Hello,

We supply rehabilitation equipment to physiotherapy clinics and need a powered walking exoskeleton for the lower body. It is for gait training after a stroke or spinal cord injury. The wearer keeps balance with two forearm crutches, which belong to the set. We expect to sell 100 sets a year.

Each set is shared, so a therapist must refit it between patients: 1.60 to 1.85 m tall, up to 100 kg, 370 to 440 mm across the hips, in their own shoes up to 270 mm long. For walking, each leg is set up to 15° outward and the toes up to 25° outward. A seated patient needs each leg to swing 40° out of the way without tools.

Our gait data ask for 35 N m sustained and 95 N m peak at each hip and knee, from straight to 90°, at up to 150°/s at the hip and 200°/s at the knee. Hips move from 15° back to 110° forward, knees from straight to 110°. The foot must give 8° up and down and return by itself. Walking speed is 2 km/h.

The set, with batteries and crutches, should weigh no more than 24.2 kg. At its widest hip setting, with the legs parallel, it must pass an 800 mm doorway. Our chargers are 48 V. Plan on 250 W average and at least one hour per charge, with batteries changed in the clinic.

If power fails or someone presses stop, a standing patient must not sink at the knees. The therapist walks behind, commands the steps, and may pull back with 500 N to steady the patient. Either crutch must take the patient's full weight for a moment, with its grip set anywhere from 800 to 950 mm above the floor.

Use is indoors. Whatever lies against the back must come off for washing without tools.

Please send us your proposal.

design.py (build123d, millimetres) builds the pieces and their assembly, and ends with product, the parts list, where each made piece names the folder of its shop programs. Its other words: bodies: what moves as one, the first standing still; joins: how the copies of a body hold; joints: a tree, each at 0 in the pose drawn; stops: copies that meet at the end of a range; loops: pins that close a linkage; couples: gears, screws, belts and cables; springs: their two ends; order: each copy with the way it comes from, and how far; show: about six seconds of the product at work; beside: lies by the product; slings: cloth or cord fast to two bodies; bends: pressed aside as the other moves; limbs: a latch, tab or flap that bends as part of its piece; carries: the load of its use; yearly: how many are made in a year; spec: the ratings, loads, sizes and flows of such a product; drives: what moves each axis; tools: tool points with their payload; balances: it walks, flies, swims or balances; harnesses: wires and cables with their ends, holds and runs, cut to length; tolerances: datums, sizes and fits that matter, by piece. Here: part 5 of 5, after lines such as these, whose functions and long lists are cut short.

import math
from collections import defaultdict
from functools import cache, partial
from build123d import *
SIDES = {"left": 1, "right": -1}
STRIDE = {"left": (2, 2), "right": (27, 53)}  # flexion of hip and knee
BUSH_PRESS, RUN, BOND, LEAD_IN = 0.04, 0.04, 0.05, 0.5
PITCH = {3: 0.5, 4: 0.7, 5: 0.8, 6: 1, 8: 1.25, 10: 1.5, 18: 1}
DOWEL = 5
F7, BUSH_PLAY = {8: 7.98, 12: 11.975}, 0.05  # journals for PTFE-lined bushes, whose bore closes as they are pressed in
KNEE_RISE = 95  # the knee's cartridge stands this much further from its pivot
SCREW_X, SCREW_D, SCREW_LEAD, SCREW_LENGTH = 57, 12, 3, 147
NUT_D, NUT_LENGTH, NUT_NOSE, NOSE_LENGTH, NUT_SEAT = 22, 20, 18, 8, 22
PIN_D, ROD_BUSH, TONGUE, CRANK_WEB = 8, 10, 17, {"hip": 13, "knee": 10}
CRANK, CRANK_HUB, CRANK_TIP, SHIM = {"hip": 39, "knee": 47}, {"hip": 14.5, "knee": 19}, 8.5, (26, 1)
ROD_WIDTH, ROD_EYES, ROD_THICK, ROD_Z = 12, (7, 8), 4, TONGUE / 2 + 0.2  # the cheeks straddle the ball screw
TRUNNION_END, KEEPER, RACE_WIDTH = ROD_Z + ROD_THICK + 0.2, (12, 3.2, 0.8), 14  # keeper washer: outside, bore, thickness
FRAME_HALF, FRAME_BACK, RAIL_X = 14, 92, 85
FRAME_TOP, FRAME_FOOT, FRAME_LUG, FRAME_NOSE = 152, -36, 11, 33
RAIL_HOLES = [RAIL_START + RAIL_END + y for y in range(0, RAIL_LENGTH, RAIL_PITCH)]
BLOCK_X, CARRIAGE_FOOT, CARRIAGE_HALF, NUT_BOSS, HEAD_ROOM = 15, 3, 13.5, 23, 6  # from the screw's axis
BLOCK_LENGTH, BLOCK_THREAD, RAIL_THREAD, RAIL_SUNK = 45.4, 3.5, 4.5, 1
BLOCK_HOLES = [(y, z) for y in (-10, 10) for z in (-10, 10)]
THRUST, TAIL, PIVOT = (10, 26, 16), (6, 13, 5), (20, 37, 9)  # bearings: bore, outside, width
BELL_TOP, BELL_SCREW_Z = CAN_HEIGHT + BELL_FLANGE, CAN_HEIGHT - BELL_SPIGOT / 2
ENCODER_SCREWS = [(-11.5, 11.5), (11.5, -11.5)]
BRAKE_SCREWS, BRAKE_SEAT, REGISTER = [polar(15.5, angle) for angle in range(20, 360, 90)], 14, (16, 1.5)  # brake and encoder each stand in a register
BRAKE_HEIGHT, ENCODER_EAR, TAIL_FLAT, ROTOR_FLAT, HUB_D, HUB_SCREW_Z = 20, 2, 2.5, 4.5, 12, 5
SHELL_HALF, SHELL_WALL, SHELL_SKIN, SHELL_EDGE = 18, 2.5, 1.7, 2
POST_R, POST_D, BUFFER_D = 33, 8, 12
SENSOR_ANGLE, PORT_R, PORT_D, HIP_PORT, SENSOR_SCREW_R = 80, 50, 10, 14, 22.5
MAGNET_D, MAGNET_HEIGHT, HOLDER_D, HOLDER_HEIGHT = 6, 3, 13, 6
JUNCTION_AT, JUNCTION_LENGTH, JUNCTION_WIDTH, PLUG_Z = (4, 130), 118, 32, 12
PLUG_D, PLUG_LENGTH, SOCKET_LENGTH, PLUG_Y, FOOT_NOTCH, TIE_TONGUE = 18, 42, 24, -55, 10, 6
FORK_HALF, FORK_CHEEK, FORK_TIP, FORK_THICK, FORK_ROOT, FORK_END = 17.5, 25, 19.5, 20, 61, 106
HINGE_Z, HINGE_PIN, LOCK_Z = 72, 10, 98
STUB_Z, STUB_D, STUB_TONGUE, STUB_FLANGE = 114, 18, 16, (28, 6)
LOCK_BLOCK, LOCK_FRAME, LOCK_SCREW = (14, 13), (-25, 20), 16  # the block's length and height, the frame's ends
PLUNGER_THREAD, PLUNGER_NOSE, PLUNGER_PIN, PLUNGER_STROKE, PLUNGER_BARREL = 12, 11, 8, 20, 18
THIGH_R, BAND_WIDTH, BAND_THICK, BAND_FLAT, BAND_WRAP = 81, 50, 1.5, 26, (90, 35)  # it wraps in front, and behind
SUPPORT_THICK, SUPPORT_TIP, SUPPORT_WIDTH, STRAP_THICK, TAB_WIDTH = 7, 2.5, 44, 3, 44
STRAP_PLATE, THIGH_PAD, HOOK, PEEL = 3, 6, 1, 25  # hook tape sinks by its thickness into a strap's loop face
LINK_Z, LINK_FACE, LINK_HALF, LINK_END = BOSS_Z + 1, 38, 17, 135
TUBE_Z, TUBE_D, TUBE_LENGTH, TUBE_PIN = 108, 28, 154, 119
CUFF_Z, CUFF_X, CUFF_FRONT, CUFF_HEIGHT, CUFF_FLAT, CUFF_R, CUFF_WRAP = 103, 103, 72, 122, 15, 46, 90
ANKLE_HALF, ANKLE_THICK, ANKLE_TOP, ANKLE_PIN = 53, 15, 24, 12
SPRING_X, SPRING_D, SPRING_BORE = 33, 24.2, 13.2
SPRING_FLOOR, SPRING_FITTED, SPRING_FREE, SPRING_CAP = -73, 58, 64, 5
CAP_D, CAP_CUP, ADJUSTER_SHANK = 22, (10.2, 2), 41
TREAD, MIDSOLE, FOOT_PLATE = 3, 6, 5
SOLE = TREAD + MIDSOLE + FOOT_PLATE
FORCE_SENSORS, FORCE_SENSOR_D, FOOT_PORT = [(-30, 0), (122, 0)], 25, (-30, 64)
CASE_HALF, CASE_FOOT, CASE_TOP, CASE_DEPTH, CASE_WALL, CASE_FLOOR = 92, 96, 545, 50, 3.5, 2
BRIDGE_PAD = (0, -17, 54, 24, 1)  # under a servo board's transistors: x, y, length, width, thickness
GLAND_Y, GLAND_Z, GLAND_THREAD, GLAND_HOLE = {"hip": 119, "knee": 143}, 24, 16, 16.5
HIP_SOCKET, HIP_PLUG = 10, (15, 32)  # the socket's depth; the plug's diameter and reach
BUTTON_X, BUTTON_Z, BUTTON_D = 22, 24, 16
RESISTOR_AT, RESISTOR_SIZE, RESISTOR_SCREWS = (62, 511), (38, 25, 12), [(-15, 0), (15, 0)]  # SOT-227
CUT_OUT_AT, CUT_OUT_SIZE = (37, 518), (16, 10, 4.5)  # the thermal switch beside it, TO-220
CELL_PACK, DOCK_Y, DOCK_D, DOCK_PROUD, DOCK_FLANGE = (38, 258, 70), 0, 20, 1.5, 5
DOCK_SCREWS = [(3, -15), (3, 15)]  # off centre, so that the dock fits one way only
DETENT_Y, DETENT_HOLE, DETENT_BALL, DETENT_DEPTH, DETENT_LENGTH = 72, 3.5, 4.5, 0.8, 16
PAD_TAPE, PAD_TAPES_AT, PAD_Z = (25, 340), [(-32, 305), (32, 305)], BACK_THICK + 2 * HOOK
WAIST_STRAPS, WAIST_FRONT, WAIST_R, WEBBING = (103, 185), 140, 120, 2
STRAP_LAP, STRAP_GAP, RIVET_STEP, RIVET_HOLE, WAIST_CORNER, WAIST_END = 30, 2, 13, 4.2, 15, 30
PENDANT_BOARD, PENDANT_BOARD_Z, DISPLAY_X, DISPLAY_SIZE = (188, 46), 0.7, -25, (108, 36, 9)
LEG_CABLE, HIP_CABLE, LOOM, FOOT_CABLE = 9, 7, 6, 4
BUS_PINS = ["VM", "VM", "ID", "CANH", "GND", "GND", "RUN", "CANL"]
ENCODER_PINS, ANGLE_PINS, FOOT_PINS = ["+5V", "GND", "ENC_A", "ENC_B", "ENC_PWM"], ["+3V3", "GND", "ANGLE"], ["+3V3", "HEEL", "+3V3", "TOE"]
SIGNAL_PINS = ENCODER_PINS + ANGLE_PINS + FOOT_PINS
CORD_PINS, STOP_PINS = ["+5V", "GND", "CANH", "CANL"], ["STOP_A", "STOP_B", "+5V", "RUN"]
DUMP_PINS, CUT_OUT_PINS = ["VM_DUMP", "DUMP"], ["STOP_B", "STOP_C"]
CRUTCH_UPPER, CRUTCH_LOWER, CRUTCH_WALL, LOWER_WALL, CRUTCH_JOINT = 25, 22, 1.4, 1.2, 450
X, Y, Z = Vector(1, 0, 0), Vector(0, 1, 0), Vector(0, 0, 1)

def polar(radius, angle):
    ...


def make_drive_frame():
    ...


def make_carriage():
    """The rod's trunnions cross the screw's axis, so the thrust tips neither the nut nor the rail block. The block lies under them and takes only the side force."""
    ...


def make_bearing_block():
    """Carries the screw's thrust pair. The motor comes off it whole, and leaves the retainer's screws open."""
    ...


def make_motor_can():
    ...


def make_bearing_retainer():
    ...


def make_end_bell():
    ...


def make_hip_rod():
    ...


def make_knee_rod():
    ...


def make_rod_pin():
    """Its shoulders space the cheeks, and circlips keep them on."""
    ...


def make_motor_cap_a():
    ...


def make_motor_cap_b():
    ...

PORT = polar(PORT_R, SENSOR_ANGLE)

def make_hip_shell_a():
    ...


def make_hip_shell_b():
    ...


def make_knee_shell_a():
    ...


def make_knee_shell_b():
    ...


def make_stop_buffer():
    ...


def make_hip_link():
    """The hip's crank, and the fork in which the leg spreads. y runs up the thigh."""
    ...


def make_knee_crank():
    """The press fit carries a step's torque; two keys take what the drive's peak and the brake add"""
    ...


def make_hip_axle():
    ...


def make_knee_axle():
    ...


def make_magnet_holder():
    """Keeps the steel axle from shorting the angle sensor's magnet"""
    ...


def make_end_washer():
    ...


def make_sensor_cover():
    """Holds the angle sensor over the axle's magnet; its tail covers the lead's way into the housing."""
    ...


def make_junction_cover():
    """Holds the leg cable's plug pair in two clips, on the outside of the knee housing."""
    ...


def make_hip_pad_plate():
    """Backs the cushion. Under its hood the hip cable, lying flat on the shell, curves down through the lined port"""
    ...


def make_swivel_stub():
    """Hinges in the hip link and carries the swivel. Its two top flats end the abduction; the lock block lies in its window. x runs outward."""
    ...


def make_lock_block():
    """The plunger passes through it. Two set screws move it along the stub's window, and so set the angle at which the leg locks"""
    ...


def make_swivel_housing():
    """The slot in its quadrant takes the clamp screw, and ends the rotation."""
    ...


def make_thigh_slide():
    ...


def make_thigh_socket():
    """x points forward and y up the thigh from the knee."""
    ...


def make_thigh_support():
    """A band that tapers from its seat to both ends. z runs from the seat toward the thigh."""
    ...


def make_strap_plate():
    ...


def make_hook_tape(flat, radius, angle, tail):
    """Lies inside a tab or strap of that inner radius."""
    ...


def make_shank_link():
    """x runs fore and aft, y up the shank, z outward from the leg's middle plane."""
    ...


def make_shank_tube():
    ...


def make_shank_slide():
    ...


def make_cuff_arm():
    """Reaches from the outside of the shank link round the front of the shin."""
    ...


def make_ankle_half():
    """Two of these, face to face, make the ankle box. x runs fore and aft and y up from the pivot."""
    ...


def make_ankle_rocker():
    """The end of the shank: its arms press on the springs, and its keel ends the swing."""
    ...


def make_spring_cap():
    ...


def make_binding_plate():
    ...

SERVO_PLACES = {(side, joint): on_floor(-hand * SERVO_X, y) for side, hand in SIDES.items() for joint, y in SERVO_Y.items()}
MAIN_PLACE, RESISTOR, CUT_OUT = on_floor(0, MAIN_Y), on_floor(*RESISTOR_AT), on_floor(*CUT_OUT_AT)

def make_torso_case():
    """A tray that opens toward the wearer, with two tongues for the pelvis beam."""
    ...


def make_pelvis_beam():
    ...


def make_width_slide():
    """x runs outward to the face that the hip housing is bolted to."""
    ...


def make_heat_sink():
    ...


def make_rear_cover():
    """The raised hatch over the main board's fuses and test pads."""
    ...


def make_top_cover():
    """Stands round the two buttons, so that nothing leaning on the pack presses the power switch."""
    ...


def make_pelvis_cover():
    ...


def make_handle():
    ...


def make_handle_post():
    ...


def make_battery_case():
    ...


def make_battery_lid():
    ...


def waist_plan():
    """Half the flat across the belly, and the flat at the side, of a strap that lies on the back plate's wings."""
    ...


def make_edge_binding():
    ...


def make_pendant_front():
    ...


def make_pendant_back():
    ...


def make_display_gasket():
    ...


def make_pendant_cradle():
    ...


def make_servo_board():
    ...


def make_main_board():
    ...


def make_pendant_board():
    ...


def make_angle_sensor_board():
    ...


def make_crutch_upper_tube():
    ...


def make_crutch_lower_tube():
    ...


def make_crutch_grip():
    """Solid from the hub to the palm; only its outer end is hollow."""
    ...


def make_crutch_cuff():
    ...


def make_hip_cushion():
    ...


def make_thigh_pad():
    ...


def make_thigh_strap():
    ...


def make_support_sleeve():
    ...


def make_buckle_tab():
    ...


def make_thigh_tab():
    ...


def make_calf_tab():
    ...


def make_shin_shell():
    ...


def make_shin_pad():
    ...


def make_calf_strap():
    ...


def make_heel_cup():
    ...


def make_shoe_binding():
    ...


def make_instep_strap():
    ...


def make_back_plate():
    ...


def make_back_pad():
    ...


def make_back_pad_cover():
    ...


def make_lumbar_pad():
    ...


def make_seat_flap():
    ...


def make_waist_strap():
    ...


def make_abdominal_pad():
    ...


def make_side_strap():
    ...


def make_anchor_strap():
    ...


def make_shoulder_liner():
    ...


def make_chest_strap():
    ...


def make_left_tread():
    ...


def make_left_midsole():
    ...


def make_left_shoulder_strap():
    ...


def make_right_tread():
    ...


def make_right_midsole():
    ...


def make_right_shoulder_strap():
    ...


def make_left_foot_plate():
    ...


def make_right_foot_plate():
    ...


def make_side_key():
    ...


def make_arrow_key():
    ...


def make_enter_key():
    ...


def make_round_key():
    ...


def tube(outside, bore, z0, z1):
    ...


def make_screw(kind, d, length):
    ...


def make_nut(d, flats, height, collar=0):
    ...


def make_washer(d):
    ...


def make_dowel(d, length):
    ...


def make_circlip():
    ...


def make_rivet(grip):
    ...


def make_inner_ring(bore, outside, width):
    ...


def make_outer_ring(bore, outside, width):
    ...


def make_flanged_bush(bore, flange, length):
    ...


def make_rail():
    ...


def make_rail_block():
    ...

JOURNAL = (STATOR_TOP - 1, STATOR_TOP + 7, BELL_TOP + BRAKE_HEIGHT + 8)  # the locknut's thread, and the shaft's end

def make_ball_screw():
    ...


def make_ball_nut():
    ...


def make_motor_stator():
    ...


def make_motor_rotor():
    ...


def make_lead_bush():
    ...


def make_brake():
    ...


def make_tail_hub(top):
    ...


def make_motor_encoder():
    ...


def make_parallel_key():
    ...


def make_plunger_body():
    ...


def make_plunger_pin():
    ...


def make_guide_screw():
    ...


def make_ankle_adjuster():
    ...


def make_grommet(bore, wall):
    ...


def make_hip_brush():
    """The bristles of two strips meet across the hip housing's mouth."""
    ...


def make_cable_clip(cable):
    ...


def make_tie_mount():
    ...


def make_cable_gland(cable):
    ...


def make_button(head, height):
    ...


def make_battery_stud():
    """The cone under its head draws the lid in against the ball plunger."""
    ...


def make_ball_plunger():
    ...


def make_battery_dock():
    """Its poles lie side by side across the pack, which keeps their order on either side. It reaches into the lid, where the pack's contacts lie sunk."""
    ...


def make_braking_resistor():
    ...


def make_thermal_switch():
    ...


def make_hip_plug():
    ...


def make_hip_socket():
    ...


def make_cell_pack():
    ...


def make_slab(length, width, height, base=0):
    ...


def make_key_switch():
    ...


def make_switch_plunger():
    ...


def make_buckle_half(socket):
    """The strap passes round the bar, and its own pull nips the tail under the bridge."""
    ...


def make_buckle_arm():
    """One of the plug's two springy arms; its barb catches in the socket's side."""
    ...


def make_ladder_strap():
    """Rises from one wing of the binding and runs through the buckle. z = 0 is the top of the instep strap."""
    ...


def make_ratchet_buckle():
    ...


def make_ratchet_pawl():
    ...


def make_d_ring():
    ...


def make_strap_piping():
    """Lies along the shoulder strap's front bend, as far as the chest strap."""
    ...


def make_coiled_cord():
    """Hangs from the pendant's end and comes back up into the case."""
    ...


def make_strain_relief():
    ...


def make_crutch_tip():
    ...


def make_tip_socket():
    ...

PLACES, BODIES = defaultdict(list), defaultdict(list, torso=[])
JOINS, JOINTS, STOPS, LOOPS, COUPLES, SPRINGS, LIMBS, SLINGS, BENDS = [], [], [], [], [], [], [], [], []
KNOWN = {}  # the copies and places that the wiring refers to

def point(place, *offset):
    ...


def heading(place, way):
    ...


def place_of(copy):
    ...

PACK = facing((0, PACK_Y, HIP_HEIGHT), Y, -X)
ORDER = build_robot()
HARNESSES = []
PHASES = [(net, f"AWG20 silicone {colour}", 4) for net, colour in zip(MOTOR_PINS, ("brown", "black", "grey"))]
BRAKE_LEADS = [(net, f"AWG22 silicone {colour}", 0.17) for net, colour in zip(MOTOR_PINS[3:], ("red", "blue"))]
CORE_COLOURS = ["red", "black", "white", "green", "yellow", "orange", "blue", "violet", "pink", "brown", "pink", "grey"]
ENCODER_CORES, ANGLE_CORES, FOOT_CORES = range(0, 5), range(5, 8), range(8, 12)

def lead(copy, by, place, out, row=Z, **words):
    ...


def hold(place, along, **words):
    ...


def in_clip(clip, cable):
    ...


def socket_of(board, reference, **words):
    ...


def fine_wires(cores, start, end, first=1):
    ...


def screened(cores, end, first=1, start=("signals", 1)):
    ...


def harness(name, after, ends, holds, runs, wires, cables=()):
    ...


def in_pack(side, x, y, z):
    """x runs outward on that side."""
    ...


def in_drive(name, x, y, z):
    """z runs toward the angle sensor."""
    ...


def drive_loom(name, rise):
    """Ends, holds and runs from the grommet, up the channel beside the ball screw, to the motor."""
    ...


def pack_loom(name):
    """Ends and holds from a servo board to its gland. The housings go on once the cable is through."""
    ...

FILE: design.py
def wire_hip(side):
    """A lead from the servo board to the socket in the case's wall, and the hip drive's own cable with its plug. Silicone beds that cable in its port."""
    name, pack, socket = f"{side} hip", partial(in_pack, side), KNOWN[f"{side} hip", "gland"]
    ends = {end: socket_of(KNOWN[name, "board"], reference, keyed="label") for end, reference in (("power", "J2"), ("signals", "J3"))}
    ends["socket"] = lead(socket, "solder", place_of(socket) * Pos(0, 0, -HIP_SOCKET), -Z, X, pitch=1)
    holds = {"split": hold(pack(64, GLAND_Y["hip"], GLAND_Z), X * -SIDES[side]), "board clip": in_clip(KNOWN[name, "loom clip"], FOOT_CABLE)}
    runs = [["power", 70, point(pack(40, 148, 12)), point(pack(46, 125, 19)), "split"],
            ["signals", 120, point(pack(32, 228, 15)), point(pack(18, 185, 33)), "board clip", 77, point(pack(26, 128, 31)), "split"], ["split", 17, "socket"]]
    wires = [[net, f"power.{k}", f"socket.{k}", size, amps] for k, (net, size, amps) in enumerate(PHASES, 1)]
    wires += [[SIGNAL_PINS[k], f"signals.{1 + k}", f"socket.{4 + k}", f"AWG28 PTFE {CORE_COLOURS[k]}", 0.05] for k in ANGLE_CORES]
    harness(f"{name} lead", KNOWN["pack wired"], ends, holds, runs, wires, [screened(ENCODER_CORES, "socket", 4)])

    spot, (ends, holds, runs) = partial(in_drive, name), drive_loom(name, 0)
    ends["plug"] = lead(socket, "push-pull", place_of(socket) * Pos(0, 0, HIP_PLUG[1]), Z, X, drawn=KNOWN[side, "hip plug"], amps=15, fitted_in_place=True)
    holds |= {"clip": in_clip(KNOWN[name, "clips"][1], HIP_CABLE), "inlet": hold(spot(PORT[0] - 1.5, PORT[1], -14), Vector(-3, 0.5, 4 * SIDES[side]), by="glue", on=KNOWN[name, "grommet"])}
    runs += [{"via": ["plug", 170, point(pack(156, 120, 26)), point(pack(180, 100, 16)), point(pack(176, 58, 8)), "clip", 72, point(spot(28, 48, -25)), "inlet"], "cover": "braid"},
             ["inlet", 84, point(spot(8, 57, 3)), point(spot(27, 78, 10.8)), "channel"],
             ["inlet", 88, point(spot(3, 55, -4)), point(spot(8, 58, 6)), point(spot(*polar(PORT_R + 1, SENSOR_ANGLE), 14)), "angle"]]
    wires = [[net, f"plug.{k}", f"motor.{k}", size, amps] for k, (net, size, amps) in enumerate(PHASES, 1)]
    harness(f"{name} cable", KNOWN[name, "wired"], ends, holds, runs, wires + fine_wires(ANGLE_CORES, "plug", "angle", 4), [screened(ENCODER_CORES, "encoder", start=("plug", 4))])


def wire_leg(side):
    """The braided cable from the pack, over the hip and round the loop beside the knee drive."""
    name, hand, pack, hip = f"{side} knee", SIDES[side], partial(in_pack, side), partial(in_drive, f"{side} hip")
    spot, (ends, holds), (plug, socket) = partial(in_drive, name), pack_loom(name), KNOWN[side, "plugs"]
    ends["plug"] = lead(socket, "push-pull", place_of(plug), -Z, X, drawn=plug, amps=15, exit=heading(KNOWN[name, "pivot"], Vector(0.5, -1, -0.12 * hand)))  # angled boot
    holds |= {"split": hold(place_of(KNOWN[side, "tie mount"]) * Pos(0, 0, 4 + LEG_CABLE / 2), Y, tie=KNOWN[side, "tie mount"]),
              "hip clip": in_clip(KNOWN[f"{side} hip", "clips"][0], LEG_CABLE), "thigh clip": in_clip(KNOWN[side, "thigh clip"], LEG_CABLE)}
    runs = [["power", 75, point(pack(55, 264, 12)), point(pack(76, 252, 14)), "split"],
            ["signals", 150, point(pack(44, 335, 18)), point(pack(72, 280, 18)), "split"],
            {"via": ["split", 140, point(pack(66, 195, 18)), point(pack(56, 162, 22)), "gland", 180, point(pack(150, 140, 30)), point(pack(176, 110, 14)), point(pack(184, 76, -20)), "hip clip",
                     330, point(hip(-15, 80, -12)), point(hip(-42, 35, 30)), point(KNOWN[side, "thigh"], hand * 42, -25, -60), "thigh clip",
                     390, point(spot(30, 196, -44)), point(spot(88, 110, -42)), point(spot(56, 44, -40)), "plug"], "cover": "braid"}]
    wires = [[net, f"power.{k}", f"plug.{k}", size, amps] for k, (net, size, amps) in enumerate(PHASES + BRAKE_LEADS, 1)]
    harness(f"{side} leg cable", KNOWN["legs on"], ends, holds, runs, wires, [screened(cores, "plug", 6 + cores[0]) for cores in (ENCODER_CORES, ANGLE_CORES, FOOT_CORES)])


def wire_knee(side):
    name, socket = f"{side} knee", KNOWN[side, "plugs"][1]
    spot, (ends, holds, runs), wall, top = partial(in_drive, name), drive_loom(name, KNEE_RISE), KNOWN[name, "shells"][1], FRAME_TOP + KNEE_RISE
    ends["socket"] = lead(socket, "solder", place_of(socket) * Pos(0, 0, PLUG_LENGTH + SOCKET_LENGTH), Z, X, pitch=1)
    ends["brake"] = lead(KNOWN[name, "brake"], "solder", spot(SCREW_X - 19, top + BELL_TOP + 7, -6.5), -X - Y * 0.5)
    holds |= {"upper": hold(spot(14, 140, 13), -Y, by="tape", on=wall), "lower": hold(spot(20, 100, 13), -Y, by="tape", on=wall)}
    runs += [["socket", 68, point(spot(-4, 162, -30)), point(spot(2, 181, -33)), point(spot(11, 174, -31)), "inlet", 51, point(spot(14, 173, -2)), point(spot(23, 179, 8)), "channel"],
             ["neck", 120, point(spot(29, top + 20, -6)), point(spot(28.5, top + 70, -9)), "brake"],
             ["inlet", 55, point(spot(12, 162, 9)), "upper", 41, "lower", 90, point(spot(20, 75, 0)), point(spot(14, 56, 4)), point(spot(*PORT, 17)), "angle"]]
    wires = [[net, f"socket.{k}", f"motor.{k}", size, amps] for k, (net, size, amps) in enumerate(PHASES, 1)]
    wires += [[net, f"socket.{3 + k}", f"brake.{k}", size, amps] for k, (net, size, amps) in enumerate(BRAKE_LEADS, 1)]
    harness(f"{name} loom", KNOWN[name, "wired"], ends, holds, runs, wires + fine_wires(ENCODER_CORES, "socket", "encoder", 6) + fine_wires(ANGLE_CORES, "socket", "angle", 6))


def wire_foot(side):
    """From the junction over the knee to a plug pair on the shank; from there in a loop to the two sensors in the sole."""
    name, hand, socket, sole, shank = f"{side} knee", SIDES[side], KNOWN[side, "plugs"][1], KNOWN[side, "sole"], KNOWN[side, "shank"]
    spot, (heel, toe), floor, plate = partial(in_drive, name), KNOWN[side, "force sensors"], TREAD + MIDSOLE / 2, KNOWN[side, "foot plate"]
    sleeve, pair = KNOWN[side, "shank tube"], shank * Pos(0, LINK_HALF + 6.5, -130)
    cores = [(k, net, f"AWG26 silicone {CORE_COLOURS[core]}") for k, (net, core) in enumerate(zip(FOOT_PINS, FOOT_CORES))]
    ends = {"socket": lead(socket, "solder", spot(JUNCTION_AT[0] - 4, JUNCTION_AT[1] + PLUG_Y + PLUG_LENGTH + SOCKET_LENGTH, -SHELL_HALF - PLUG_Z - 5), Y, X, pitch=1.4),
            "pair": lead(sleeve, "M8 4", pair, Z, X, mates=f"{side} sole lead.pair", after=f"@{side} shank")}
    holds = {"tongue": hold(spot(JUNCTION_AT[0] - FOOT_NOTCH, JUNCTION_AT[1] - JUNCTION_LENGTH / 2 - 4, FOOT_CABLE / 2 - SHELL_HALF - TIE_TONGUE), -Y, tie=KNOWN[side, "junction"]),
             "shank clip": in_clip(KNOWN[side, "shank clip"], FOOT_CABLE)}
    runs = [["socket", 112, point(spot(-4, 155, -28)), point(spot(-6.5, 135, -21)), point(spot(-6.5, 85, -20.5)), "tongue"],
            {"via": ["tongue", 172, point(spot(-1 - STRIDE[side][1] / 2, 10, -74)), "shank clip", 84, point(shank, hand * 24, 22, -73), "pair"], "cover": "braid"}]
    harness(f"{side} foot cable", heel, ends, holds, runs, [[net, f"socket.{6 + FOOT_CORES[k]}", f"pair.{k + 1}", size, 0.002] for k, net, size in cores])

    ends = {"pair": lead(sleeve, "M8 4", pair, -Z, X, mates=f"{side} foot cable.pair"),
            "heel": lead(heel, "solder", place_of(heel) * Pos(0, hand * FORCE_SENSOR_D / 2, MIDSOLE / 2), Y * hand, X),
            "toe": lead(toe, "solder", place_of(toe) * Pos(-FORCE_SENSOR_D / 2, 0, MIDSOLE / 2), -X, Y)}
    holds = {"tube": hold(shank * Pos(0, (TUBE_D + FOOT_CABLE) / 2, -188), -Z, tie=sleeve), "ankle clip": in_clip(KNOWN[side, "ankle clip"], FOOT_CABLE),
             "port": hold(sole * Pos(FOOT_PORT[0], hand * (FOOT_PORT[1] - 12), floor + 1), Y, by="tape", on=plate), "arch": hold(sole * Pos(30, 0, floor + 1.5), X, by="tape", on=plate)}
    runs = [{"via": ["pair", 31, "tube", 314, point(shank, 0, 76, -298), point(shank, -hand * 20, 20, -390),
                     "ankle clip", 92, point(sole, -22, hand * 73, 40), point(sole, FOOT_PORT[0], hand * (FOOT_PORT[1] + 1), SOLE - 2), "port"], "cover": "braid"},
            ["port", 39, "heel"], {"via": ["port", 86, point(sole, -18, hand * 38, floor), point(sole, 2, hand * 6, floor), "arch", 79, "toe"], "dressed": True}]
    harness(f"{side} sole lead", heel, ends, holds, runs, [[net, f"pair.{k + 1}", f"{'toe' if k > 1 else 'heel'}.{k % 2 + 1}", size, 0.002] for k, net, size in cores])


BUS_WIRES = {"VM": ("AWG20 silicone red", 2), "GND": ("AWG20 silicone black", 2), "ID": ("AWG26 violet", 0.001), "RUN": ("AWG26 orange", 0.001),
             "CANH": ("AWG26 yellow", 0.05), "CANL": ("AWG26 green", 0.05)}
SUPPLIES = {"J3": ("right knee", [80, point(PACK, 52, 366, 9)]), "J4": ("right hip", [140, point(PACK, 12, 360, 10), "clip", 95, point(PACK, 30, 240, 22), point(PACK, 58, 234, 8)]),
            "J5": ("left hip", [140, point(PACK, -12, 360, 10), "clip", 65, point(PACK, -16, 250, 16)]), "J6": ("left knee", [70, point(PACK, -24, 364, 8)])}


def wire_pack():
    main, after = "Main board-1", KNOWN["pack wired"]
    for reference, (name, way) in SUPPLIES.items():
        ends = {"main": socket_of(main, reference, keyed="label"), "servo": socket_of(KNOWN[name, "board"], "J1", keyed="label")}
        wires = [[f"{net}_{reference}>{net}" if net in ("VM", "ID") else net, f"main.{k}", f"servo.{k}", *BUS_WIRES[net]] for k, net in enumerate(BUS_PINS, 1) if net in BUS_WIRES]
        holds = {"clip": in_clip(KNOWN[name.replace("hip", "knee"), "loom clip"], LOOM)} if "clip" in way else {}
        harness(f"{name} supply", after, ends, holds, [{"via": ["main", *way, "servo"], "cover": "twisted"}], wires)
    for side, reference, sense in zip(SIDES, ("J1", "J2"), ("J11", "J12")):
        dock = KNOWN[side, "dock"]
        harness(f"{side} battery lead", after, {"dock": lead(dock, "lead", place_of(dock) * Pos(0, 0, -12), -Z, Y, pitch=6), "main": socket_of(main, reference)}, {},
                [["dock", 70, point(in_pack(side, 62, 404, 20)), point(in_pack(side, 58, 422, 8)), "main"]],
                [["GND", "dock.1", "main.1", "AWG16 silicone black", 10], [f"BAT_{side[0].upper()}", "dock.2", "main.2", "AWG16 silicone red", 10]])
        harness(f"{side} thermistor lead", after, {"dock": lead(dock, "lead", place_of(dock) * Pos(6, 0, -12), -Z, Y, pitch=2), "main": socket_of(main, sense, keyed="label")}, {},
                [["dock", 40, "main"]], [[net, f"dock.{3 + k}", f"main.{1 + k}", "AWG26 white", 0.001] for k, net in enumerate((f"NTC_{side[0].upper()}", "GND"))])
    harness("braking resistor lead", after, {"resistor": lead("Braking resistor-1", "lead", PACK * RESISTOR * Pos(0, 0, RESISTOR_SIZE[2]), Z, X, pitch=6), "main": socket_of(main, "J10")}, {},
            [["resistor", 65, "main"]], [[net, f"resistor.{k}", f"main.{k}", "AWG18 silicone red", 3] for k, net in enumerate(DUMP_PINS, 1)])
    harness("thermal switch lead", after, {"switch": lead("Thermal switch-1", "lead", PACK * CUT_OUT * Pos(CUT_OUT_SIZE[0], 0, 2.5), X, Y, pitch=5), "main": socket_of(main, "J13", keyed="label")}, {},
            [["switch", 85, "main"]], [[net, f"switch.{k}", f"main.{k}", "AWG24 white", 0.01] for k, net in enumerate(CUT_OUT_PINS, 1)])
    for button, reference, nets in (("Stop button", "J7", STOP_PINS), ("Power switch", "J8", ("KEY", "VLOGIC"))):
        back = place_of(f"{button}-1") * Pos(0, 0, -24)
        harness(f"{button} lead", after, {"button": lead(f"{button}-1", "lead", back, -Z, X, pitch=3), "main": socket_of(main, reference)}, {},
                [["button", 65, "main"]], [[net, f"button.{k}", f"main.{k}", "AWG24 orange", 0.1] for k, net in enumerate(nets, 1)])
    # The four cores run on from one strain relief to the other inside the coiled cord
    for boot, board, reference, length in (("Strain relief-1", "Pendant board-1", "J1", 65), ("Strain relief-2", main, "J9", 30)):
        harness(f"Cord end at {board}", boot, {"cord": lead(boot, "lead", place_of(boot) * Pos(0, 0, -7), -Z, Y, pitch=1), "board": socket_of(board, reference, fitted_in_place=True)}, {},
                [["cord", length, "board"]], [[net, f"cord.{k + 1}", f"board.{k + 1}", f"AWG26 PTFE {CORE_COLOURS[k]}", 0.12] for k, net in enumerate(CORD_PINS)])
    HARNESSES[-1]["after"] = "@pendant"


for each_side in SIDES:
    for lay in (wire_hip, wire_leg, wire_knee, wire_foot):
        lay(each_side)
wire_pack()


def copies(name, piece):
    return [place * piece for place in PLACES[name]]


if __name__ == "__main__":
    assembly = Compound(children=[
        *copies("Torso case", make_torso_case()),  # Torso case
        *copies("Dowel 5x26", make_dowel(5, 26)),  # Dowel 5x26
        *copies("Pelvis beam", make_pelvis_beam()),  # Pelvis beam
        *copies("Button screw M6x25", make_screw("button", 6, 25)),  # Button screw M6x25
        *copies("Heat sink", make_heat_sink()),  # Heat sink
        *copies("Button screw M4x8", make_screw("button", 4, 8)),  # Button screw M4x8
        *copies("Rear cover", make_rear_cover()),  # Rear cover
        *copies("Button screw M4x16", make_screw("button", 4, 16)),  # Button screw M4x16
        *copies("Handle post", make_handle_post()),  # Handle post
        *copies("Button screw M6x16", make_screw("button", 6, 16)),  # Button screw M6x16
        *copies("Handle", make_handle()),  # Handle
        *copies("Pendant cradle", make_pendant_cradle()),  # Pendant cradle
        *copies("Button screw M4x12", make_screw("button", 4, 12)),  # Button screw M4x12
        *copies("Magnet", tube(MAGNET_D, 0, 0, MAGNET_HEIGHT)),  # Magnet
        *copies("Battery dock", make_battery_dock()),  # Battery dock
        *copies("Countersunk screw M3x8", make_screw("countersunk", 3, 8)),  # Countersunk screw M3x8
        *copies("Ball plunger", make_ball_plunger()),  # Ball plunger
        *copies("Battery stud", make_battery_stud()),  # Battery stud
        *copies("Braking resistor", make_braking_resistor()),  # Braking resistor
        *copies("Thermal switch", make_thermal_switch()),  # Thermal switch
        *copies("Main board", make_main_board()),  # Main board
        *copies("Button screw M3x6", make_screw("button", 3, 6)),  # Button screw M3x6
        *copies("Thermal pad", make_slab(*BRIDGE_PAD[2:])),  # Thermal pad
        *copies("Servo board", make_servo_board()),  # Servo board
        *copies("Small cable clip", make_cable_clip(FOOT_CABLE)),  # Small cable clip
        *copies("Button screw M3x8", make_screw("button", 3, 8)),  # Button screw M3x8
        *copies("Loom clip", make_cable_clip(LOOM)),  # Loom clip
        *copies("Top cover", make_top_cover()),  # Top cover
        *copies("Stop button", make_button(26, 16)),  # Stop button
        *copies("Power switch", make_button(15, 7)),  # Power switch
        *copies("Hip socket", make_hip_socket()),  # Hip socket
        *copies("Hip plug", make_hip_plug()),  # Hip plug
        *copies("Gland nut", make_nut(GLAND_THREAD, 19, 4)),  # Gland nut
        *copies("Cable gland", make_cable_gland(LEG_CABLE)),  # Cable gland
        *copies("Tie mount", make_tie_mount()),  # Tie mount
        *copies("Hip axle", make_hip_axle()),  # Hip axle
        *copies("Magnet holder", make_magnet_holder()),  # Magnet holder
        *copies("Sensor magnet", tube(MAGNET_D, 0, 0, MAGNET_HEIGHT)),  # Sensor magnet
        *copies("Pivot bearing outer ring", make_outer_ring(*PIVOT)),  # Pivot bearing outer ring
        *copies("Pivot bearing inner ring", make_inner_ring(*PIVOT)),  # Pivot bearing inner ring
        *copies("Hip link", make_hip_link()),  # Hip link
        *copies("Rod bush", tube(ROD_BUSH + BUSH_PRESS, PIN_D + BUSH_PLAY, 0, ROD_THICK)),  # Rod bush
        *copies("Crank bush", tube(ROD_BUSH + BUSH_PRESS, PIN_D + BUSH_PLAY, 1 - TONGUE / 2, TONGUE / 2 - 1)),  # Crank bush
        *copies("Drive frame", make_drive_frame()),  # Drive frame
        *copies("Dowel 5x35", make_dowel(5, 35)),  # Dowel 5x35
        *copies("Rail", make_rail()),  # Rail
        *copies("Rail block", make_rail_block()),  # Rail block
        *copies("Countersunk screw M4x10", make_screw("countersunk", 4, 10)),  # Countersunk screw M4x10
        *copies("Carriage", make_carriage()),  # Carriage
        *copies("Cap screw M3x6", make_screw("cap", 3, 6)),  # Cap screw M3x6
        *copies("Ball screw", make_ball_screw()),  # Ball screw
        *copies("Ball nut", make_ball_nut()),  # Ball nut
        *copies("Bearing block", make_bearing_block()),  # Bearing block
        *copies("Motor can", make_motor_can()),  # Motor can
        *copies("Thrust bearing outer ring", make_outer_ring(*THRUST)),  # Thrust bearing outer ring
        *copies("Thrust bearing inner ring", make_inner_ring(*THRUST)),  # Thrust bearing inner ring
        *copies("Bearing retainer", make_bearing_retainer()),  # Bearing retainer
        *copies("Countersunk screw M3x30", make_screw("countersunk", 3, 30)),  # Countersunk screw M3x30
        *copies("Motor stator", make_motor_stator()),  # Motor stator
        *copies("Motor rotor", make_motor_rotor()),  # Motor rotor
        *copies("Lead bush", make_lead_bush()),  # Lead bush
        *copies("Locknut", make_nut(10, 16, 5)),  # Locknut
        *copies("End bell", make_end_bell()),  # End bell
        *copies("Tail bearing outer ring", make_outer_ring(*TAIL)),  # Tail bearing outer ring
        *copies("Tail bearing inner ring", make_inner_ring(*TAIL)),  # Tail bearing inner ring
        *copies("Motor encoder", make_motor_encoder()),  # Motor encoder
        *copies("Encoder hub", make_tail_hub(8)),  # Encoder hub
        *copies("Set screw M3x3", make_screw("set", 3, 3)),  # Set screw M3x3
        *copies("Washer M3", make_washer(3)),  # Washer M3
        *copies("Cap screw M3x8", make_screw("cap", 3, 8)),  # Cap screw M3x8
        *copies("Hip rod", make_hip_rod()),  # Hip rod
        *copies("Rod pin", make_rod_pin()),  # Rod pin
        *copies("Circlip", make_circlip()),  # Circlip
        *copies("Keeper washer", tube(*KEEPER[:2], 0, KEEPER[2])),  # Keeper washer
        *copies("Hip shell B", make_hip_shell_b()),  # Hip shell B
        *copies("Hip brush", make_hip_brush()),  # Hip brush
        *copies("Shell post", tube(POST_D, 4, -FRAME_HALF, FRAME_HALF)),  # Shell post
        *copies("Stop buffer", make_stop_buffer()),  # Stop buffer
        *copies("Countersunk screw M4x12", make_screw("countersunk", 4, 12)),  # Countersunk screw M4x12
        *copies("Hip shell A", make_hip_shell_a()),  # Hip shell A
        *copies("Sensor cover", make_sensor_cover()),  # Sensor cover
        *copies("Angle sensor board", make_angle_sensor_board()),  # Angle sensor board
        *copies("Motor cap A", make_motor_cap_a()),  # Motor cap A
        *copies("Button screw M3x10", make_screw("button", 3, 10)),  # Button screw M3x10
        *copies("Motor cap B", make_motor_cap_b()),  # Motor cap B
        *copies("Grommet", make_grommet(7, SHELL_HALF - FRAME_HALF)),  # Grommet
        *copies("Cable clip", make_cable_clip(LEG_CABLE)),  # Cable clip
        *copies("Button screw M4x6", make_screw("button", 4, 6)),  # Button screw M4x6
        *copies("Hip cable clip", make_cable_clip(HIP_CABLE)),  # Hip cable clip
        *copies("Hip pad plate", make_hip_pad_plate()),  # Hip pad plate
        *copies("Hip cushion", make_hip_cushion()),  # Hip cushion
        *copies("Swivel housing", make_swivel_housing()),  # Swivel housing
        *copies("Swivel bush", make_flanged_bush(STUB_D, 26, 12)),  # Swivel bush
        *copies("Swivel stub", make_swivel_stub()),  # Swivel stub
        *copies("End washer", make_end_washer()),  # End washer
        *copies("Countersunk screw M6x16", make_screw("countersunk", 6, 16)),  # Countersunk screw M6x16
        *copies("Thigh slide", make_thigh_slide()),  # Thigh slide
        *copies("Set screw M8x16", make_screw("set", 8, LOCK_SCREW)),  # Set screw M8x16
        *copies("Lock block", make_lock_block()),  # Lock block
        *copies("Cap screw M8x16", make_screw("cap", 8, 16)),  # Cap screw M8x16
        *copies("Thigh support", make_thigh_support()),  # Thigh support
        *copies("Support sleeve", make_support_sleeve()),  # Support sleeve
        *copies("Thigh strap", make_thigh_strap()),  # Thigh strap
        *copies("Thigh tab", make_thigh_tab()),  # Thigh tab
        *copies("Strap plate", make_strap_plate()),  # Strap plate
        *copies("Thigh pad", make_thigh_pad()),  # Thigh pad
        *copies("Thigh hook tape", make_hook_tape(BAND_FLAT / 2, THIGH_R, 72, 3)),  # Thigh hook tape
        *copies("Plunger body", make_plunger_body()),  # Plunger body
        *copies("Plunger pin", make_plunger_pin()),  # Plunger pin
        *copies("Hinge pin", make_dowel(HINGE_PIN, 2 * FORK_CHEEK)),  # Hinge pin
        *copies("Knee axle", make_knee_axle()),  # Knee axle
        *copies("Parallel key", make_parallel_key()),  # Parallel key
        *copies("Shim ring", tube(SHIM[0], PIVOT[0] + 0.1, 0, SHIM[1])),  # Shim ring
        *copies("Knee crank", make_knee_crank()),  # Knee crank
        *copies("Brake", make_brake()),  # Brake
        *copies("Brake hub", make_tail_hub(BRAKE_HEIGHT - 3)),  # Brake hub
        *copies("Cap screw M3x20", make_screw("cap", 3, 20)),  # Cap screw M3x20
        *copies("Knee rod", make_knee_rod()),  # Knee rod
        *copies("Knee shell B", make_knee_shell_b()),  # Knee shell B
        *copies("Thigh socket", make_thigh_socket()),  # Thigh socket
        *copies("Knee shell A", make_knee_shell_a()),  # Knee shell A
        *copies("Blanking plug", make_grommet(0, SHELL_HALF - FRAME_HALF)),  # Blanking plug
        *copies("Junction cover", make_junction_cover()),  # Junction cover
        *copies("Leg plug", tube(PLUG_D, 0, 0, PLUG_LENGTH)),  # Leg plug
        *copies("Leg socket", tube(PLUG_D, 0, PLUG_LENGTH, PLUG_LENGTH + SOCKET_LENGTH)),  # Leg socket
        *copies("Shank link", make_shank_link()),  # Shank link
        *copies("Shank tube", make_shank_tube()),  # Shank tube
        *copies("Button screw M4x10", make_screw("button", 4, 10)),  # Button screw M4x10
        *copies("Cuff arm", make_cuff_arm()),  # Cuff arm
        *copies("Shin shell", make_shin_shell()),  # Shin shell
        *copies("Shin pad", make_shin_pad()),  # Shin pad
        *copies("Calf strap", make_calf_strap()),  # Calf strap
        *copies("Calf tab", make_calf_tab()),  # Calf tab
        *copies("Rivet 4x4.5", make_rivet(BAND_THICK + STRAP_THICK)),  # Rivet 4x4.5
        *copies("Calf hook tape", make_hook_tape(CUFF_FLAT, CUFF_R + BAND_THICK + STRAP_THICK, 60, 3)),  # Calf hook tape
        *copies("Cap screw M6x25", make_screw("cap", 6, 25)),  # Cap screw M6x25
        *copies("Cap screw M6x30", make_screw("cap", 6, 30)),  # Cap screw M6x30
        *copies("Ankle rocker", make_ankle_rocker()),  # Ankle rocker
        *copies("Shank slide", make_shank_slide()),  # Shank slide
        *copies("Ankle pin", make_dowel(F7[ANKLE_PIN], 2 * ANKLE_THICK)),  # Ankle pin
        *copies("Ankle adjuster", make_ankle_adjuster()),  # Ankle adjuster
        *copies("Set screw M10x20", make_screw("set", 10, 20)),  # Set screw M10x20
        *copies("Spring cap", make_spring_cap()),  # Spring cap
        *copies("Ankle half", make_ankle_half()),  # Ankle half
        *copies("Ankle bush", make_flanged_bush(ANKLE_PIN, 20, 7)),  # Ankle bush
        *copies("Ankle spring", tube(SPRING_D, SPRING_BORE, 0, SPRING_FITTED)),  # Ankle spring
        *copies("Countersunk screw M4x25", make_screw("countersunk", 4, 25)),  # Countersunk screw M4x25
        *copies("Left foot plate", make_left_foot_plate()),  # Left foot plate
        *copies("Countersunk screw M5x16", make_screw("countersunk", 5, 16)),  # Countersunk screw M5x16
        *copies("Heel cup", make_heel_cup()),  # Heel cup
        *copies("Shoe binding", make_shoe_binding()),  # Shoe binding
        *copies("Binding plate", make_binding_plate()),  # Binding plate
        *copies("Instep strap", make_instep_strap()),  # Instep strap
        *copies("Ladder strap", make_ladder_strap()),  # Ladder strap
        *copies("Ratchet buckle", make_ratchet_buckle()),  # Ratchet buckle
        *copies("Ratchet pawl", make_ratchet_pawl()),  # Ratchet pawl
        *copies("Left midsole", make_left_midsole()),  # Left midsole
        *copies("Foot force sensor", tube(FORCE_SENSOR_D, 0, 0, MIDSOLE)),  # Foot force sensor
        *copies("Left tread", make_left_tread()),  # Left tread
        *copies("Guide screw", make_guide_screw()),  # Guide screw
        *copies("Cap screw M6x35", make_screw("cap", 6, 35)),  # Cap screw M6x35
        *copies("Nut M6", make_nut(6, 10, 5.2, 1.8)),  # Nut M6
        *copies("Width slide", make_width_slide()),  # Width slide
        *copies("Button screw M8x45", make_screw("button", 8, 45)),  # Button screw M8x45
        *copies("Washer M8", make_washer(8)),  # Washer M8
        *copies("Cap screw M8x25", make_screw("cap", 8, 25)),  # Cap screw M8x25
        *copies("Right foot plate", make_right_foot_plate()),  # Right foot plate
        *copies("Right midsole", make_right_midsole()),  # Right midsole
        *copies("Right tread", make_right_tread()),  # Right tread
        *copies("Pelvis cover", make_pelvis_cover()),  # Pelvis cover
        *copies("Pendant front", make_pendant_front()),  # Pendant front
        *copies("Display gasket", make_display_gasket()),  # Display gasket
        *copies("Pendant board", make_pendant_board()),  # Pendant board
        *copies("Display", make_slab(*DISPLAY_SIZE)),  # Display
        *copies("Key switch", make_key_switch()),  # Key switch
        *copies("Switch plunger", make_switch_plunger()),  # Switch plunger
        *copies("Side key", make_side_key()),  # Side key
        *copies("Arrow key", make_arrow_key()),  # Arrow key
        *copies("Enter key", make_enter_key()),  # Enter key
        *copies("Menu key", make_round_key()),  # Menu key
        *copies("Step key", make_round_key()),  # Step key
        *copies("Pendant back", make_pendant_back()),  # Pendant back
        *copies("Strain relief", make_strain_relief()),  # Strain relief
        *copies("Coiled cord", make_coiled_cord()),  # Coiled cord
        *copies("Tapping screw 2.9x13", make_screw("tapping", 2.9, 13)),  # Tapping screw 2.9x13
        *copies("Back plate", make_back_plate()),  # Back plate
        *copies("Waist strap", make_waist_strap()),  # Waist strap
        *copies("Waist hook tape", make_hook_tape(waist_plan()[0] - WAIST_END, WAIST_R, 60, 0)),  # Waist hook tape
        *copies("Anchor strap", make_anchor_strap()),  # Anchor strap
        *copies("Washer M5", make_washer(5)),  # Washer M5
        *copies("Button screw M5x16", make_screw("button", 5, 16)),  # Button screw M5x16
        *copies("Strap piping", make_strap_piping()),  # Strap piping
        *copies("Left shoulder strap", make_left_shoulder_strap()),  # Left shoulder strap
        *copies("Right shoulder strap", make_right_shoulder_strap()),  # Right shoulder strap
        *copies("Shoulder liner", make_shoulder_liner()),  # Shoulder liner
        *copies("Washer M4", make_washer(4)),  # Washer M4
        *copies("Pad hook tape", make_slab(*PAD_TAPE, HOOK)),  # Pad hook tape
        *copies("Pad loop tape", make_slab(*PAD_TAPE, HOOK, HOOK)),  # Pad loop tape
        *copies("Back pad", make_back_pad()),  # Back pad
        *copies("Back pad cover", make_back_pad_cover()),  # Back pad cover
        *copies("Lumbar pad", make_lumbar_pad()),  # Lumbar pad
        *copies("Seat flap", make_seat_flap()),  # Seat flap
        *copies("Abdominal pad", make_abdominal_pad()),  # Abdominal pad
        *copies("Edge binding", make_edge_binding()),  # Edge binding
        *copies("D-ring", make_d_ring()),  # D-ring
        *copies("Chest strap", make_chest_strap()),  # Chest strap
        *copies("Buckle socket", make_buckle_half(True)),  # Buckle socket
        *copies("Buckle plug", make_buckle_half(False)),  # Buckle plug
        *copies("Buckle arm", make_buckle_arm()),  # Buckle arm
        *copies("Buckle tab", make_buckle_tab()),  # Buckle tab
        *copies("Side strap", make_side_strap()),  # Side strap
        *copies("Battery case", make_battery_case()),  # Battery case
        *copies("Cell pack", make_cell_pack()),  # Cell pack
        *copies("Battery lid", make_battery_lid()),  # Battery lid
        *copies("Flat tapping screw 3x12", make_screw("flat tapping", 3, 12)),  # Flat tapping screw 3x12
        *copies("Crutch upper tube", make_crutch_upper_tube()),  # Crutch upper tube
        *copies("Crutch grip", make_crutch_grip()),  # Crutch grip

        *copies("Crutch collar", tube(CRUTCH_UPPER + 4, CRUTCH_UPPER + 0.1, 0, 14)),  # Crutch collar
        *copies("Crutch cuff", make_crutch_cuff()),  # Crutch cuff
        *copies("Crutch lower tube", make_crutch_lower_tube()),  # Crutch lower tube
        *copies("Snap button", make_dowel(DOWEL, 29)),  # Snap button
        *copies("Crutch tip", make_crutch_tip()),  # Crutch tip
        *copies("Tip socket", make_tip_socket()),  # Tip socket
    ])

BLACK, COVER, CLOTH, STEEL = "#2a2b2e anodised aluminium", "#333438 plastic", "#1f2023", "stainless steel"
MADE = {
    ("aluminium 7075-T6", BLACK): ["Hip shell A", "Hip shell B", "Knee shell A", "Knee shell B", "Hip link", "Swivel housing", "Thigh slide", "Thigh socket", "Shank link",
                                   "Shank tube", "Shank slide", "Cuff arm", "Ankle half", "Ankle rocker", "Pelvis beam", "Width slide", "Left foot plate",
                                   "Right foot plate", "Back plate", "Thigh support", "Strap plate"],
    ("aluminium 7075-T6", "aluminium"): ["Drive frame", "Knee crank", "Bearing block", "Bearing retainer", "Spring cap"],
    ("aluminium 6061-T6", "aluminium"): ["Motor can", "End bell", "Magnet holder"],
    ("aluminium 6061-T6", BLACK): ["Torso case", "Heat sink", "Handle", "Handle post", "Binding plate", "Crutch upper tube", "Crutch lower tube"],
    ("aluminium 5052-H32", BLACK): ["Shin shell", "Heel cup"],
    ("alloy steel 42CrMo4", "blackened steel"): ["Hip axle", "Knee axle", "Swivel stub", "Lock block", "Carriage", "Hip rod", "Knee rod", "Rod pin"],
    ("stainless steel 303", STEEL): ["End washer"],
    ("PA12", COVER): ["Motor cap A", "Motor cap B", "Sensor cover", "Junction cover", "Hip pad plate", "Rear cover", "Top cover", "Pelvis cover", "Battery case",
                      "Pendant cradle", "Crutch grip", "Crutch cuff"],
    ("acetal (POM)", COVER): ["Battery lid"],
    ("PA12", "#4a4846 plastic"): ["Pendant front", "Pendant back"],
    ("PA12", "#e89a2c plastic"): ["Side key"],
    ("PA12", "#a9aca8 plastic"): ["Arrow key", "Menu key"],
    ("PA12", "#1f9d55 plastic"): ["Enter key"],
    ("PA12", "#e8dc1e plastic"): ["Step key"],
    ("TPU", "#c98a2b plastic"): ["Stop buffer"],
    ("rubber NR", "#8e1c22 rubber"): ["Left tread", "Right tread"],
    ("foam", CLOTH + " foam"): ["Left midsole", "Right midsole", "Back pad", "Lumbar pad", "Shin pad", "Thigh pad", "Hip cushion", "Display gasket"],
    ("fabric", CLOTH + " fabric"): ["Back pad cover", "Seat flap", "Abdominal pad", "Left shoulder strap", "Right shoulder strap", "Shoulder liner", "Support sleeve", "Thigh strap", "Shoe binding"],
    ("fabric", "#303135 fabric"): ["Waist strap", "Side strap", "Anchor strap", "Chest strap", "Buckle tab", "Calf strap", "Thigh tab", "Calf tab", "Instep strap"],
    ("FR4", "green"): ["Main board", "Servo board", "Pendant board", "Angle sensor board"],
}
FOLDERS = {"Menu key": "round_key", "Step key": "round_key"}
STANDARDS = {"Cap screw": "ISO4762", "Button screw": "ISO7380", "Countersunk screw": "ISO10642", "Set screw": "ISO4026", "Tapping screw": "TAPPING",
             "Flat tapping screw": "WOOD", "Dowel": "ISO2338", "Nut": "ISO7040", "Washer": "ISO7089", "Rivet": "RIVET"}


def thread(male, d, start, end, pitch=None):
    ends = [[0, 0, p] if isinstance(p, (int, float)) else list(p) for p in (start, end)]
    return {"male": male, "d": d, "pitch": pitch or PITCH[d], "from": ends[0], "to": ends[1]}


def bought(name, grams, material="steel", finish=STEEL, *threads, **words):
    return {"bought": name, "grams": grams, "material": material, "finish": finish, **({"threads": list(threads)} if threads else {}), **words}


MOTOR_KIT = "frameless brushless motor 46 x 43, 48 V 185 W, 0.6 N m at 4 A rated, 1.65 N m at 11 A peak"
BALL_SCREW = "ball screw 12 x 3 with machined end and M18x1 nut"
RAIL_SET = "miniature profile rail size 12 x 150, tapped from below, with long block: 3.7 kN dynamic, 5.9 kN static"
THRUST_PAIR = "paired angular contact ball bearings 7000B DB, 10 x 26 x 16, 40 degrees"
PIVOT_BEARING = "sealed full-complement ball bearing 6904-2RS MAX, 20 x 37 x 9"
BRAKE = "power-off permanent-magnet brake 2.2 N m, 48 V 8 W"
ENCODER = "through-shaft absolute magnetic encoder 22 mm, 5 V, 12 bit: A, B and the rotor's angle as PWM"
PLUNGER = "spring-loaded indexing plunger M12x1 with rest position, hardened pin 8, stroke 20"
LEG_PLUGS = "keyed push-pull connector pair size 3, 3 power and 14 signal contacts"
HIP_PLUGS = "keyed push-pull panel socket and plug size 2, 3 power and 8 signal contacts"
RATCHET = "ratchet buckle for a 19 mm ladder strap, with spring-loaded pawl"
BUCKLE = "side-release buckle 25 mm with a ladder lock at each end"
PAD_TAPES = "self-adhesive hook and loop tape 25 x 340"
CORD = "coiled cord 4 x 0.14 with moulded strain reliefs"
HUB_THREAD = thread(False, 3, (HUB_D / 2, 0, HUB_SCREW_Z), (TAIL_FLAT, 0, HUB_SCREW_Z))
BOUGHT = {
    "Motor stator": bought(MOTOR_KIT, 290, "steel", "copper"),
    "Motor rotor": bought(MOTOR_KIT, 150),
    "Ball screw": bought(BALL_SCREW, 167, "steel", STEEL, thread(True, THRUST[0], *JOURNAL[:2], 1)),
    "Ball nut": bought(BALL_SCREW, 49, "steel", STEEL, thread(True, NUT_NOSE, 0, -NOSE_LENGTH)),
    "Rail": bought(RAIL_SET, 86, "steel", STEEL, *[thread(False, 4, (RAIL_X, y, 0), (RAIL_X - RAIL_THREAD, y, 0)) for y in RAIL_HOLES]),
    "Rail block": bought(RAIL_SET, 54, "steel", STEEL, *[thread(False, 3, (BLOCK_X, y, z), (BLOCK_X + BLOCK_THREAD, y, z)) for y, z in BLOCK_HOLES]),
    "Thrust bearing outer ring": bought(THRUST_PAIR, 26),
    "Thrust bearing inner ring": bought(THRUST_PAIR, 12),
    "Pivot bearing outer ring": bought(PIVOT_BEARING, 25),
    "Pivot bearing inner ring": bought(PIVOT_BEARING, 12),
    "Tail bearing outer ring": {"bought": "BEARING 686"},
    "Tail bearing inner ring": {"bought": "BEARING 686"},
    "Rod bush": bought("PTFE-lined bush 8 x 10 x 4", 0.9, "bronze", "bronze"),
    "Crank bush": bought("PTFE-lined bush 8 x 10 x 15", 3.1, "bronze", "bronze"),
    "Keeper washer": bought("wide washer 3.2 x 12 x 0.8", 0.7),
    "Shim ring": bought("shim ring DIN 988 20 x 26 x 1", 1.7),
    "Circlip": bought("circlip DIN 471 6 x 0.7", 0.1, "spring steel", "blackened steel", flexible=True),
    "Hinge pin": bought("hardened and ground dowel pin ISO 8734 10 m6 x 50", 31),
    "Ankle pin": bought("hardened and ground pin 12 f7 x 30", 26),
    "Swivel bush": bought("PTFE-lined flanged bush 18 x 20 x 12", 8, "bronze", "bronze"),
    "Ankle bush": bought("PTFE-lined flanged bush 12 x 14 x 7", 3, "bronze", "bronze"),
    "Brake": bought(BRAKE, 145, "steel", STEEL, *[thread(False, 3, (x, y, BRAKE_HEIGHT), (x, y, BRAKE_SEAT)) for x, y in ENCODER_SCREWS]),
    "Brake hub": bought(BRAKE, 10, "steel", STEEL, HUB_THREAD),
    "Motor encoder": bought(ENCODER, 6, "PC", "black plastic"),
    "Encoder hub": bought(ENCODER, 3, "steel", STEEL, HUB_THREAD),
    "Locknut": {"bought": "ISO4035 M10x1"},
    "Magnet": {"bought": "MAGNET 6x3"},
    "Sensor magnet": bought("diametrically magnetised disc magnet 6 x 3", 0.6),
    "Parallel key": bought("parallel key DIN 6885 A 6 x 6 x 22", 6),
    "Shell post": bought("round spacer 8 x 28, tapped M4 through", 8, "steel", STEEL, thread(False, 4, -FRAME_HALF, FRAME_HALF)),
    "Plunger body": bought(PLUNGER, 15, "steel", STEEL, thread(True, PLUNGER_THREAD, 0, -PLUNGER_NOSE, 1)),
    "Plunger pin": bought(PLUNGER, 29),
    "Guide screw": bought("dog-point screw DIN 922 M6", 4, "steel", "blackened steel", thread(True, 6, 0, -5.5)),
    "Ankle adjuster": bought("ring-head adjusting screw M10 with locking patch", 60, STEEL, STEEL, thread(True, 10, 0, ADJUSTER_SHANK - 7)),
    "Ankle spring": bought(f"compression die spring ISO 10243 heavy load 25 x {SPRING_FREE}, 123 N/mm, shot-peened chrome-silicon wire", 94, "spring steel", "red paint"),
    "Grommet": bought("grommet 7 x 10 x 4", 1, "rubber", "black rubber"),
    "Hip brush": bought("self-adhesive strip brush seal, 14 mm nylon bristles", 3, "PA6", "black plastic"),
    "Lead bush": bought("insulating grommet bush for an 8 mm hole", 0.2, "PA6", "black plastic"),
    "Blanking plug": bought("blind grommet 10 x 4", 1, "rubber", "black rubber"),
    "Cable clip": bought("P-clip 9 mm", 2, "PA6", "black plastic"),
    "Hip cable clip": bought("P-clip 7 mm", 2, "PA6", "black plastic"),
    "Loom clip": bought("P-clip 6 mm", 1, "PA6", "black plastic"),
    "Small cable clip": bought("P-clip 4 mm", 1, "PA6", "black plastic"),
    "Cable gland": bought("cable gland M16 for 5 to 10 mm", 8, "PA6", "black plastic", thread(True, GLAND_THREAD, 0, -8, 1.5)),
    "Hip socket": bought(HIP_PLUGS, 12, "brass", "chrome", thread(True, GLAND_THREAD, 0, -HIP_SOCKET, 1.5)),
    "Hip plug": bought(HIP_PLUGS, 20, "brass", "chrome"),
    "Tie mount": bought("self-adhesive cable tie mount 16 x 16", 1, "PA6", "black plastic"),
    "Gland nut": bought("gland lock nut M16x1.5", 4, "brass", "chrome", thread(False, GLAND_THREAD, 0, 4, 1.5)),
    "Snap button": bought("double-ended spring button 5 mm for 22 mm tube", 4, STEEL),
    "Leg plug": bought(LEG_PLUGS, 30, "brass", "chrome"),
    "Leg socket": bought(LEG_PLUGS, 20, "brass", "chrome"),
    "Stop button": bought("emergency stop button 16 mm, 2 NC, 60 V 1 A", 20, "PC", "red plastic", thread(True, BUTTON_D, 0, -10, 1)),
    "Power switch": bought("latching push switch 16 mm, 60 V 2 A", 12, "PC", "black plastic", thread(True, BUTTON_D, 0, -10, 1)),
    "Battery stud": bought("keyhole stud M5", 4, STEEL, STEEL, thread(True, 5, 0, -8)),
    "Battery dock": bought("flanged spring-contact battery connector, 2 poles 60 V 30 A and 2 for the thermistor", 14, "PA6", "black plastic",
                           *[thread(False, 3, (x, y, -CASE_WALL), (x, y, -CASE_WALL - DOCK_FLANGE)) for x, y in DOCK_SCREWS]),
    "Braking resistor": bought("thick-film power resistor SOT-227, 8.2 ohm 300 W, with leads and thermal paste", 30, "PBT-GF30", "black plastic"),
    "Thermal switch": bought("bimetal thermostat TO-220, normally closed, opens at 55 C, 60 V 0.5 A, with leads", 3, "PBT-GF30", "black plastic"),
    "Ball plunger": bought("spring ball plunger M8 x 16, 18 to 31 N, with locking patch", 4, STEEL, STEEL, thread(True, 8, 0, -DETENT_LENGTH)),
    "Cell pack": bought("lithium-ion battery 13S2P 18650, 48 V 5 Ah, 30 A peak, with protection, fuse, thermistor and contact block", 1230, "PVC", "blue plastic"),
    "Foot force sensor": bought("force-sensing resistor puck 25 x 6, 1000 N", 4, "PC", "grey plastic"),
    "Thermal pad": bought("thermal pad 1 mm, 3 W/mK", 3, "silicone", "grey rubber"),
    "Key switch": bought("tactile switch 6 x 6 x 7", 0.3, "PA6", "black plastic"),
    "Switch plunger": bought("tactile switch 6 x 6 x 7", 0.1, "PA6", "black plastic"),
    "Display": bought("graphic LCD module 192 x 64, SPI, 3.3 V 0.2 W", 45, "glass", "#b5c9a5 plastic"),
    "Coiled cord": bought(CORD, 56, "TPU", "black rubber"),
    "Strain relief": bought(CORD, 2, "TPU", "black rubber"),
    "Thigh hook tape": bought("sew-on hook tape 38 x 115", 2, "fabric", CLOTH + " fabric"),
    "Calf hook tape": bought("sew-on hook tape 38 x 70", 1, "fabric", CLOTH + " fabric"),
    "Waist hook tape": bought("sew-on hook tape 38 x 140", 2, "fabric", CLOTH + " fabric"),
    "Ratchet buckle": bought(RATCHET, 14, "PA6", "#55575b plastic"),
    "Ratchet pawl": bought(RATCHET, 6, "aluminium", "aluminium"),
    "Ladder strap": bought("toothed ladder strap 19 x 115", 6, "TPU", "black plastic"),
    "Washer M5": bought("large washer ISO 7093 M5", 1.4, "steel", "blackened steel"),
    "Strap piping": bought("piping cord 4 mm", 2, "fabric", "#b3202c fabric"),
    "Edge binding": bought("binding tape 25 x 450", 3, "fabric", "#55575b fabric"),
    "Buckle socket": bought(BUCKLE, 8, "acetal (POM)", "black plastic"),
    "Buckle plug": bought(BUCKLE, 5, "acetal (POM)", "black plastic"),
    "Buckle arm": bought(BUCKLE, 0.5, "acetal (POM)", "black plastic", flexible=True),
    "Pad hook tape": bought(PAD_TAPES, 4, "fabric", CLOTH + " fabric"),
    "Pad loop tape": bought(PAD_TAPES, 4, "fabric", CLOTH + " fabric"),
    "D-ring": bought("D-ring 25 mm", 2, "acetal (POM)", "#55575b plastic"),
    "Crutch collar": bought("tube collar 25 x 29 x 14", 3, "PA6", "black plastic"),
    "Crutch tip": bought("two-part crutch tip 22 mm", 35, "rubber", "#e07a1e rubber"),
    "Tip socket": bought("two-part crutch tip 22 mm", 45, "rubber", "black rubber"),
}
PIECES = {name: {"folder": FOLDERS.get(name, name.lower().replace(" ", "_")), "material": material, "finish": finish} for (material, finish), names in MADE.items() for name in names}
for piece in PLACES:
    family, _, size = piece.rpartition(" ")
    if piece not in PIECES:
        PIECES[piece] = BOUGHT.get(piece) or {"bought": f"{STANDARDS[family]} {size}", "finish": "blackened steel"}

GAIT = [(-12, 6, 24, 6), (-4, 45, 14, 12), (26, 70, 2, 4), (24, 6, -12, 6), (14, 12, -4, 45), (*STRIDE["left"], *STRIDE["right"])]
AXES = [(f"{side} {kind}", angle) for side in SIDES for kind, angle in zip(("hip", "knee"), STRIDE[side])]
# 0.6 and 1.65 N m at the motor, through a 3 mm lead at 90 %, give the ratings on a lever of 31 mm. From straight to 90 degrees the hip's
# lever is 33 to 40 mm and the knee's 32 to 47; it falls to 21 with the hip fully back and to 19 with the knee folded
DRIVES = [{"joint": name, "by": KNOWN[name, "motor"], "rated": 35, "peak": 95, "speed": 200 if "knee" in name else 150, "brake": "knee" in name} for name, _ in AXES]

product = {
    "name": "Lower-body walking exoskeleton",
    "yearly": 100,
    "pieces": PIECES,
    "bodies": BODIES,
    "joins": JOINS,
    "joints": JOINTS,
    "stops": STOPS,
    "loops": LOOPS,
    "couples": COUPLES,
    "springs": SPRINGS,
    "limbs": LIMBS,
    "slings": SLINGS,
    "bends": BENDS,
    "drives": DRIVES,
    # Each leg swings the 16 kg leg of a 100 kg wearer; 6 kg at the foot asks the same of the hip
    "tools": [{"on": KNOWN[side, "foot plate"], "at": point(KNOWN[side, "sole"], 0, 0, SOLE), "payload_kg": 6} for side in SIDES],
    "harnesses": HARNESSES,
    # These pin holes are reamed through both pieces, once they are screwed together.
    "tolerances": {"together": [["Drive frame", f"{kind} shell {half}"] for kind in ("Hip", "Knee") for half in "AB"]},
    "order": ORDER,
    "balances": True,  # it walks; the wearer keeps the balance with the crutches
    "beside": [copy for side in SIDES for copy in KNOWN[side, "crutch"]],  # the wearer holds them; they are listed with the torso
    "carries": [{"on": [KNOWN["left", "foot plate"]], "newtons": 1000}],
    "show": [{"move": {name: angle - drawn for (name, drawn), angle in zip(AXES, pose)}, "seconds": 1} for pose in GAIT],
    "spec": {"grams": 24200, "volts": 48, "watts": 250, "run_hours": 1},
}
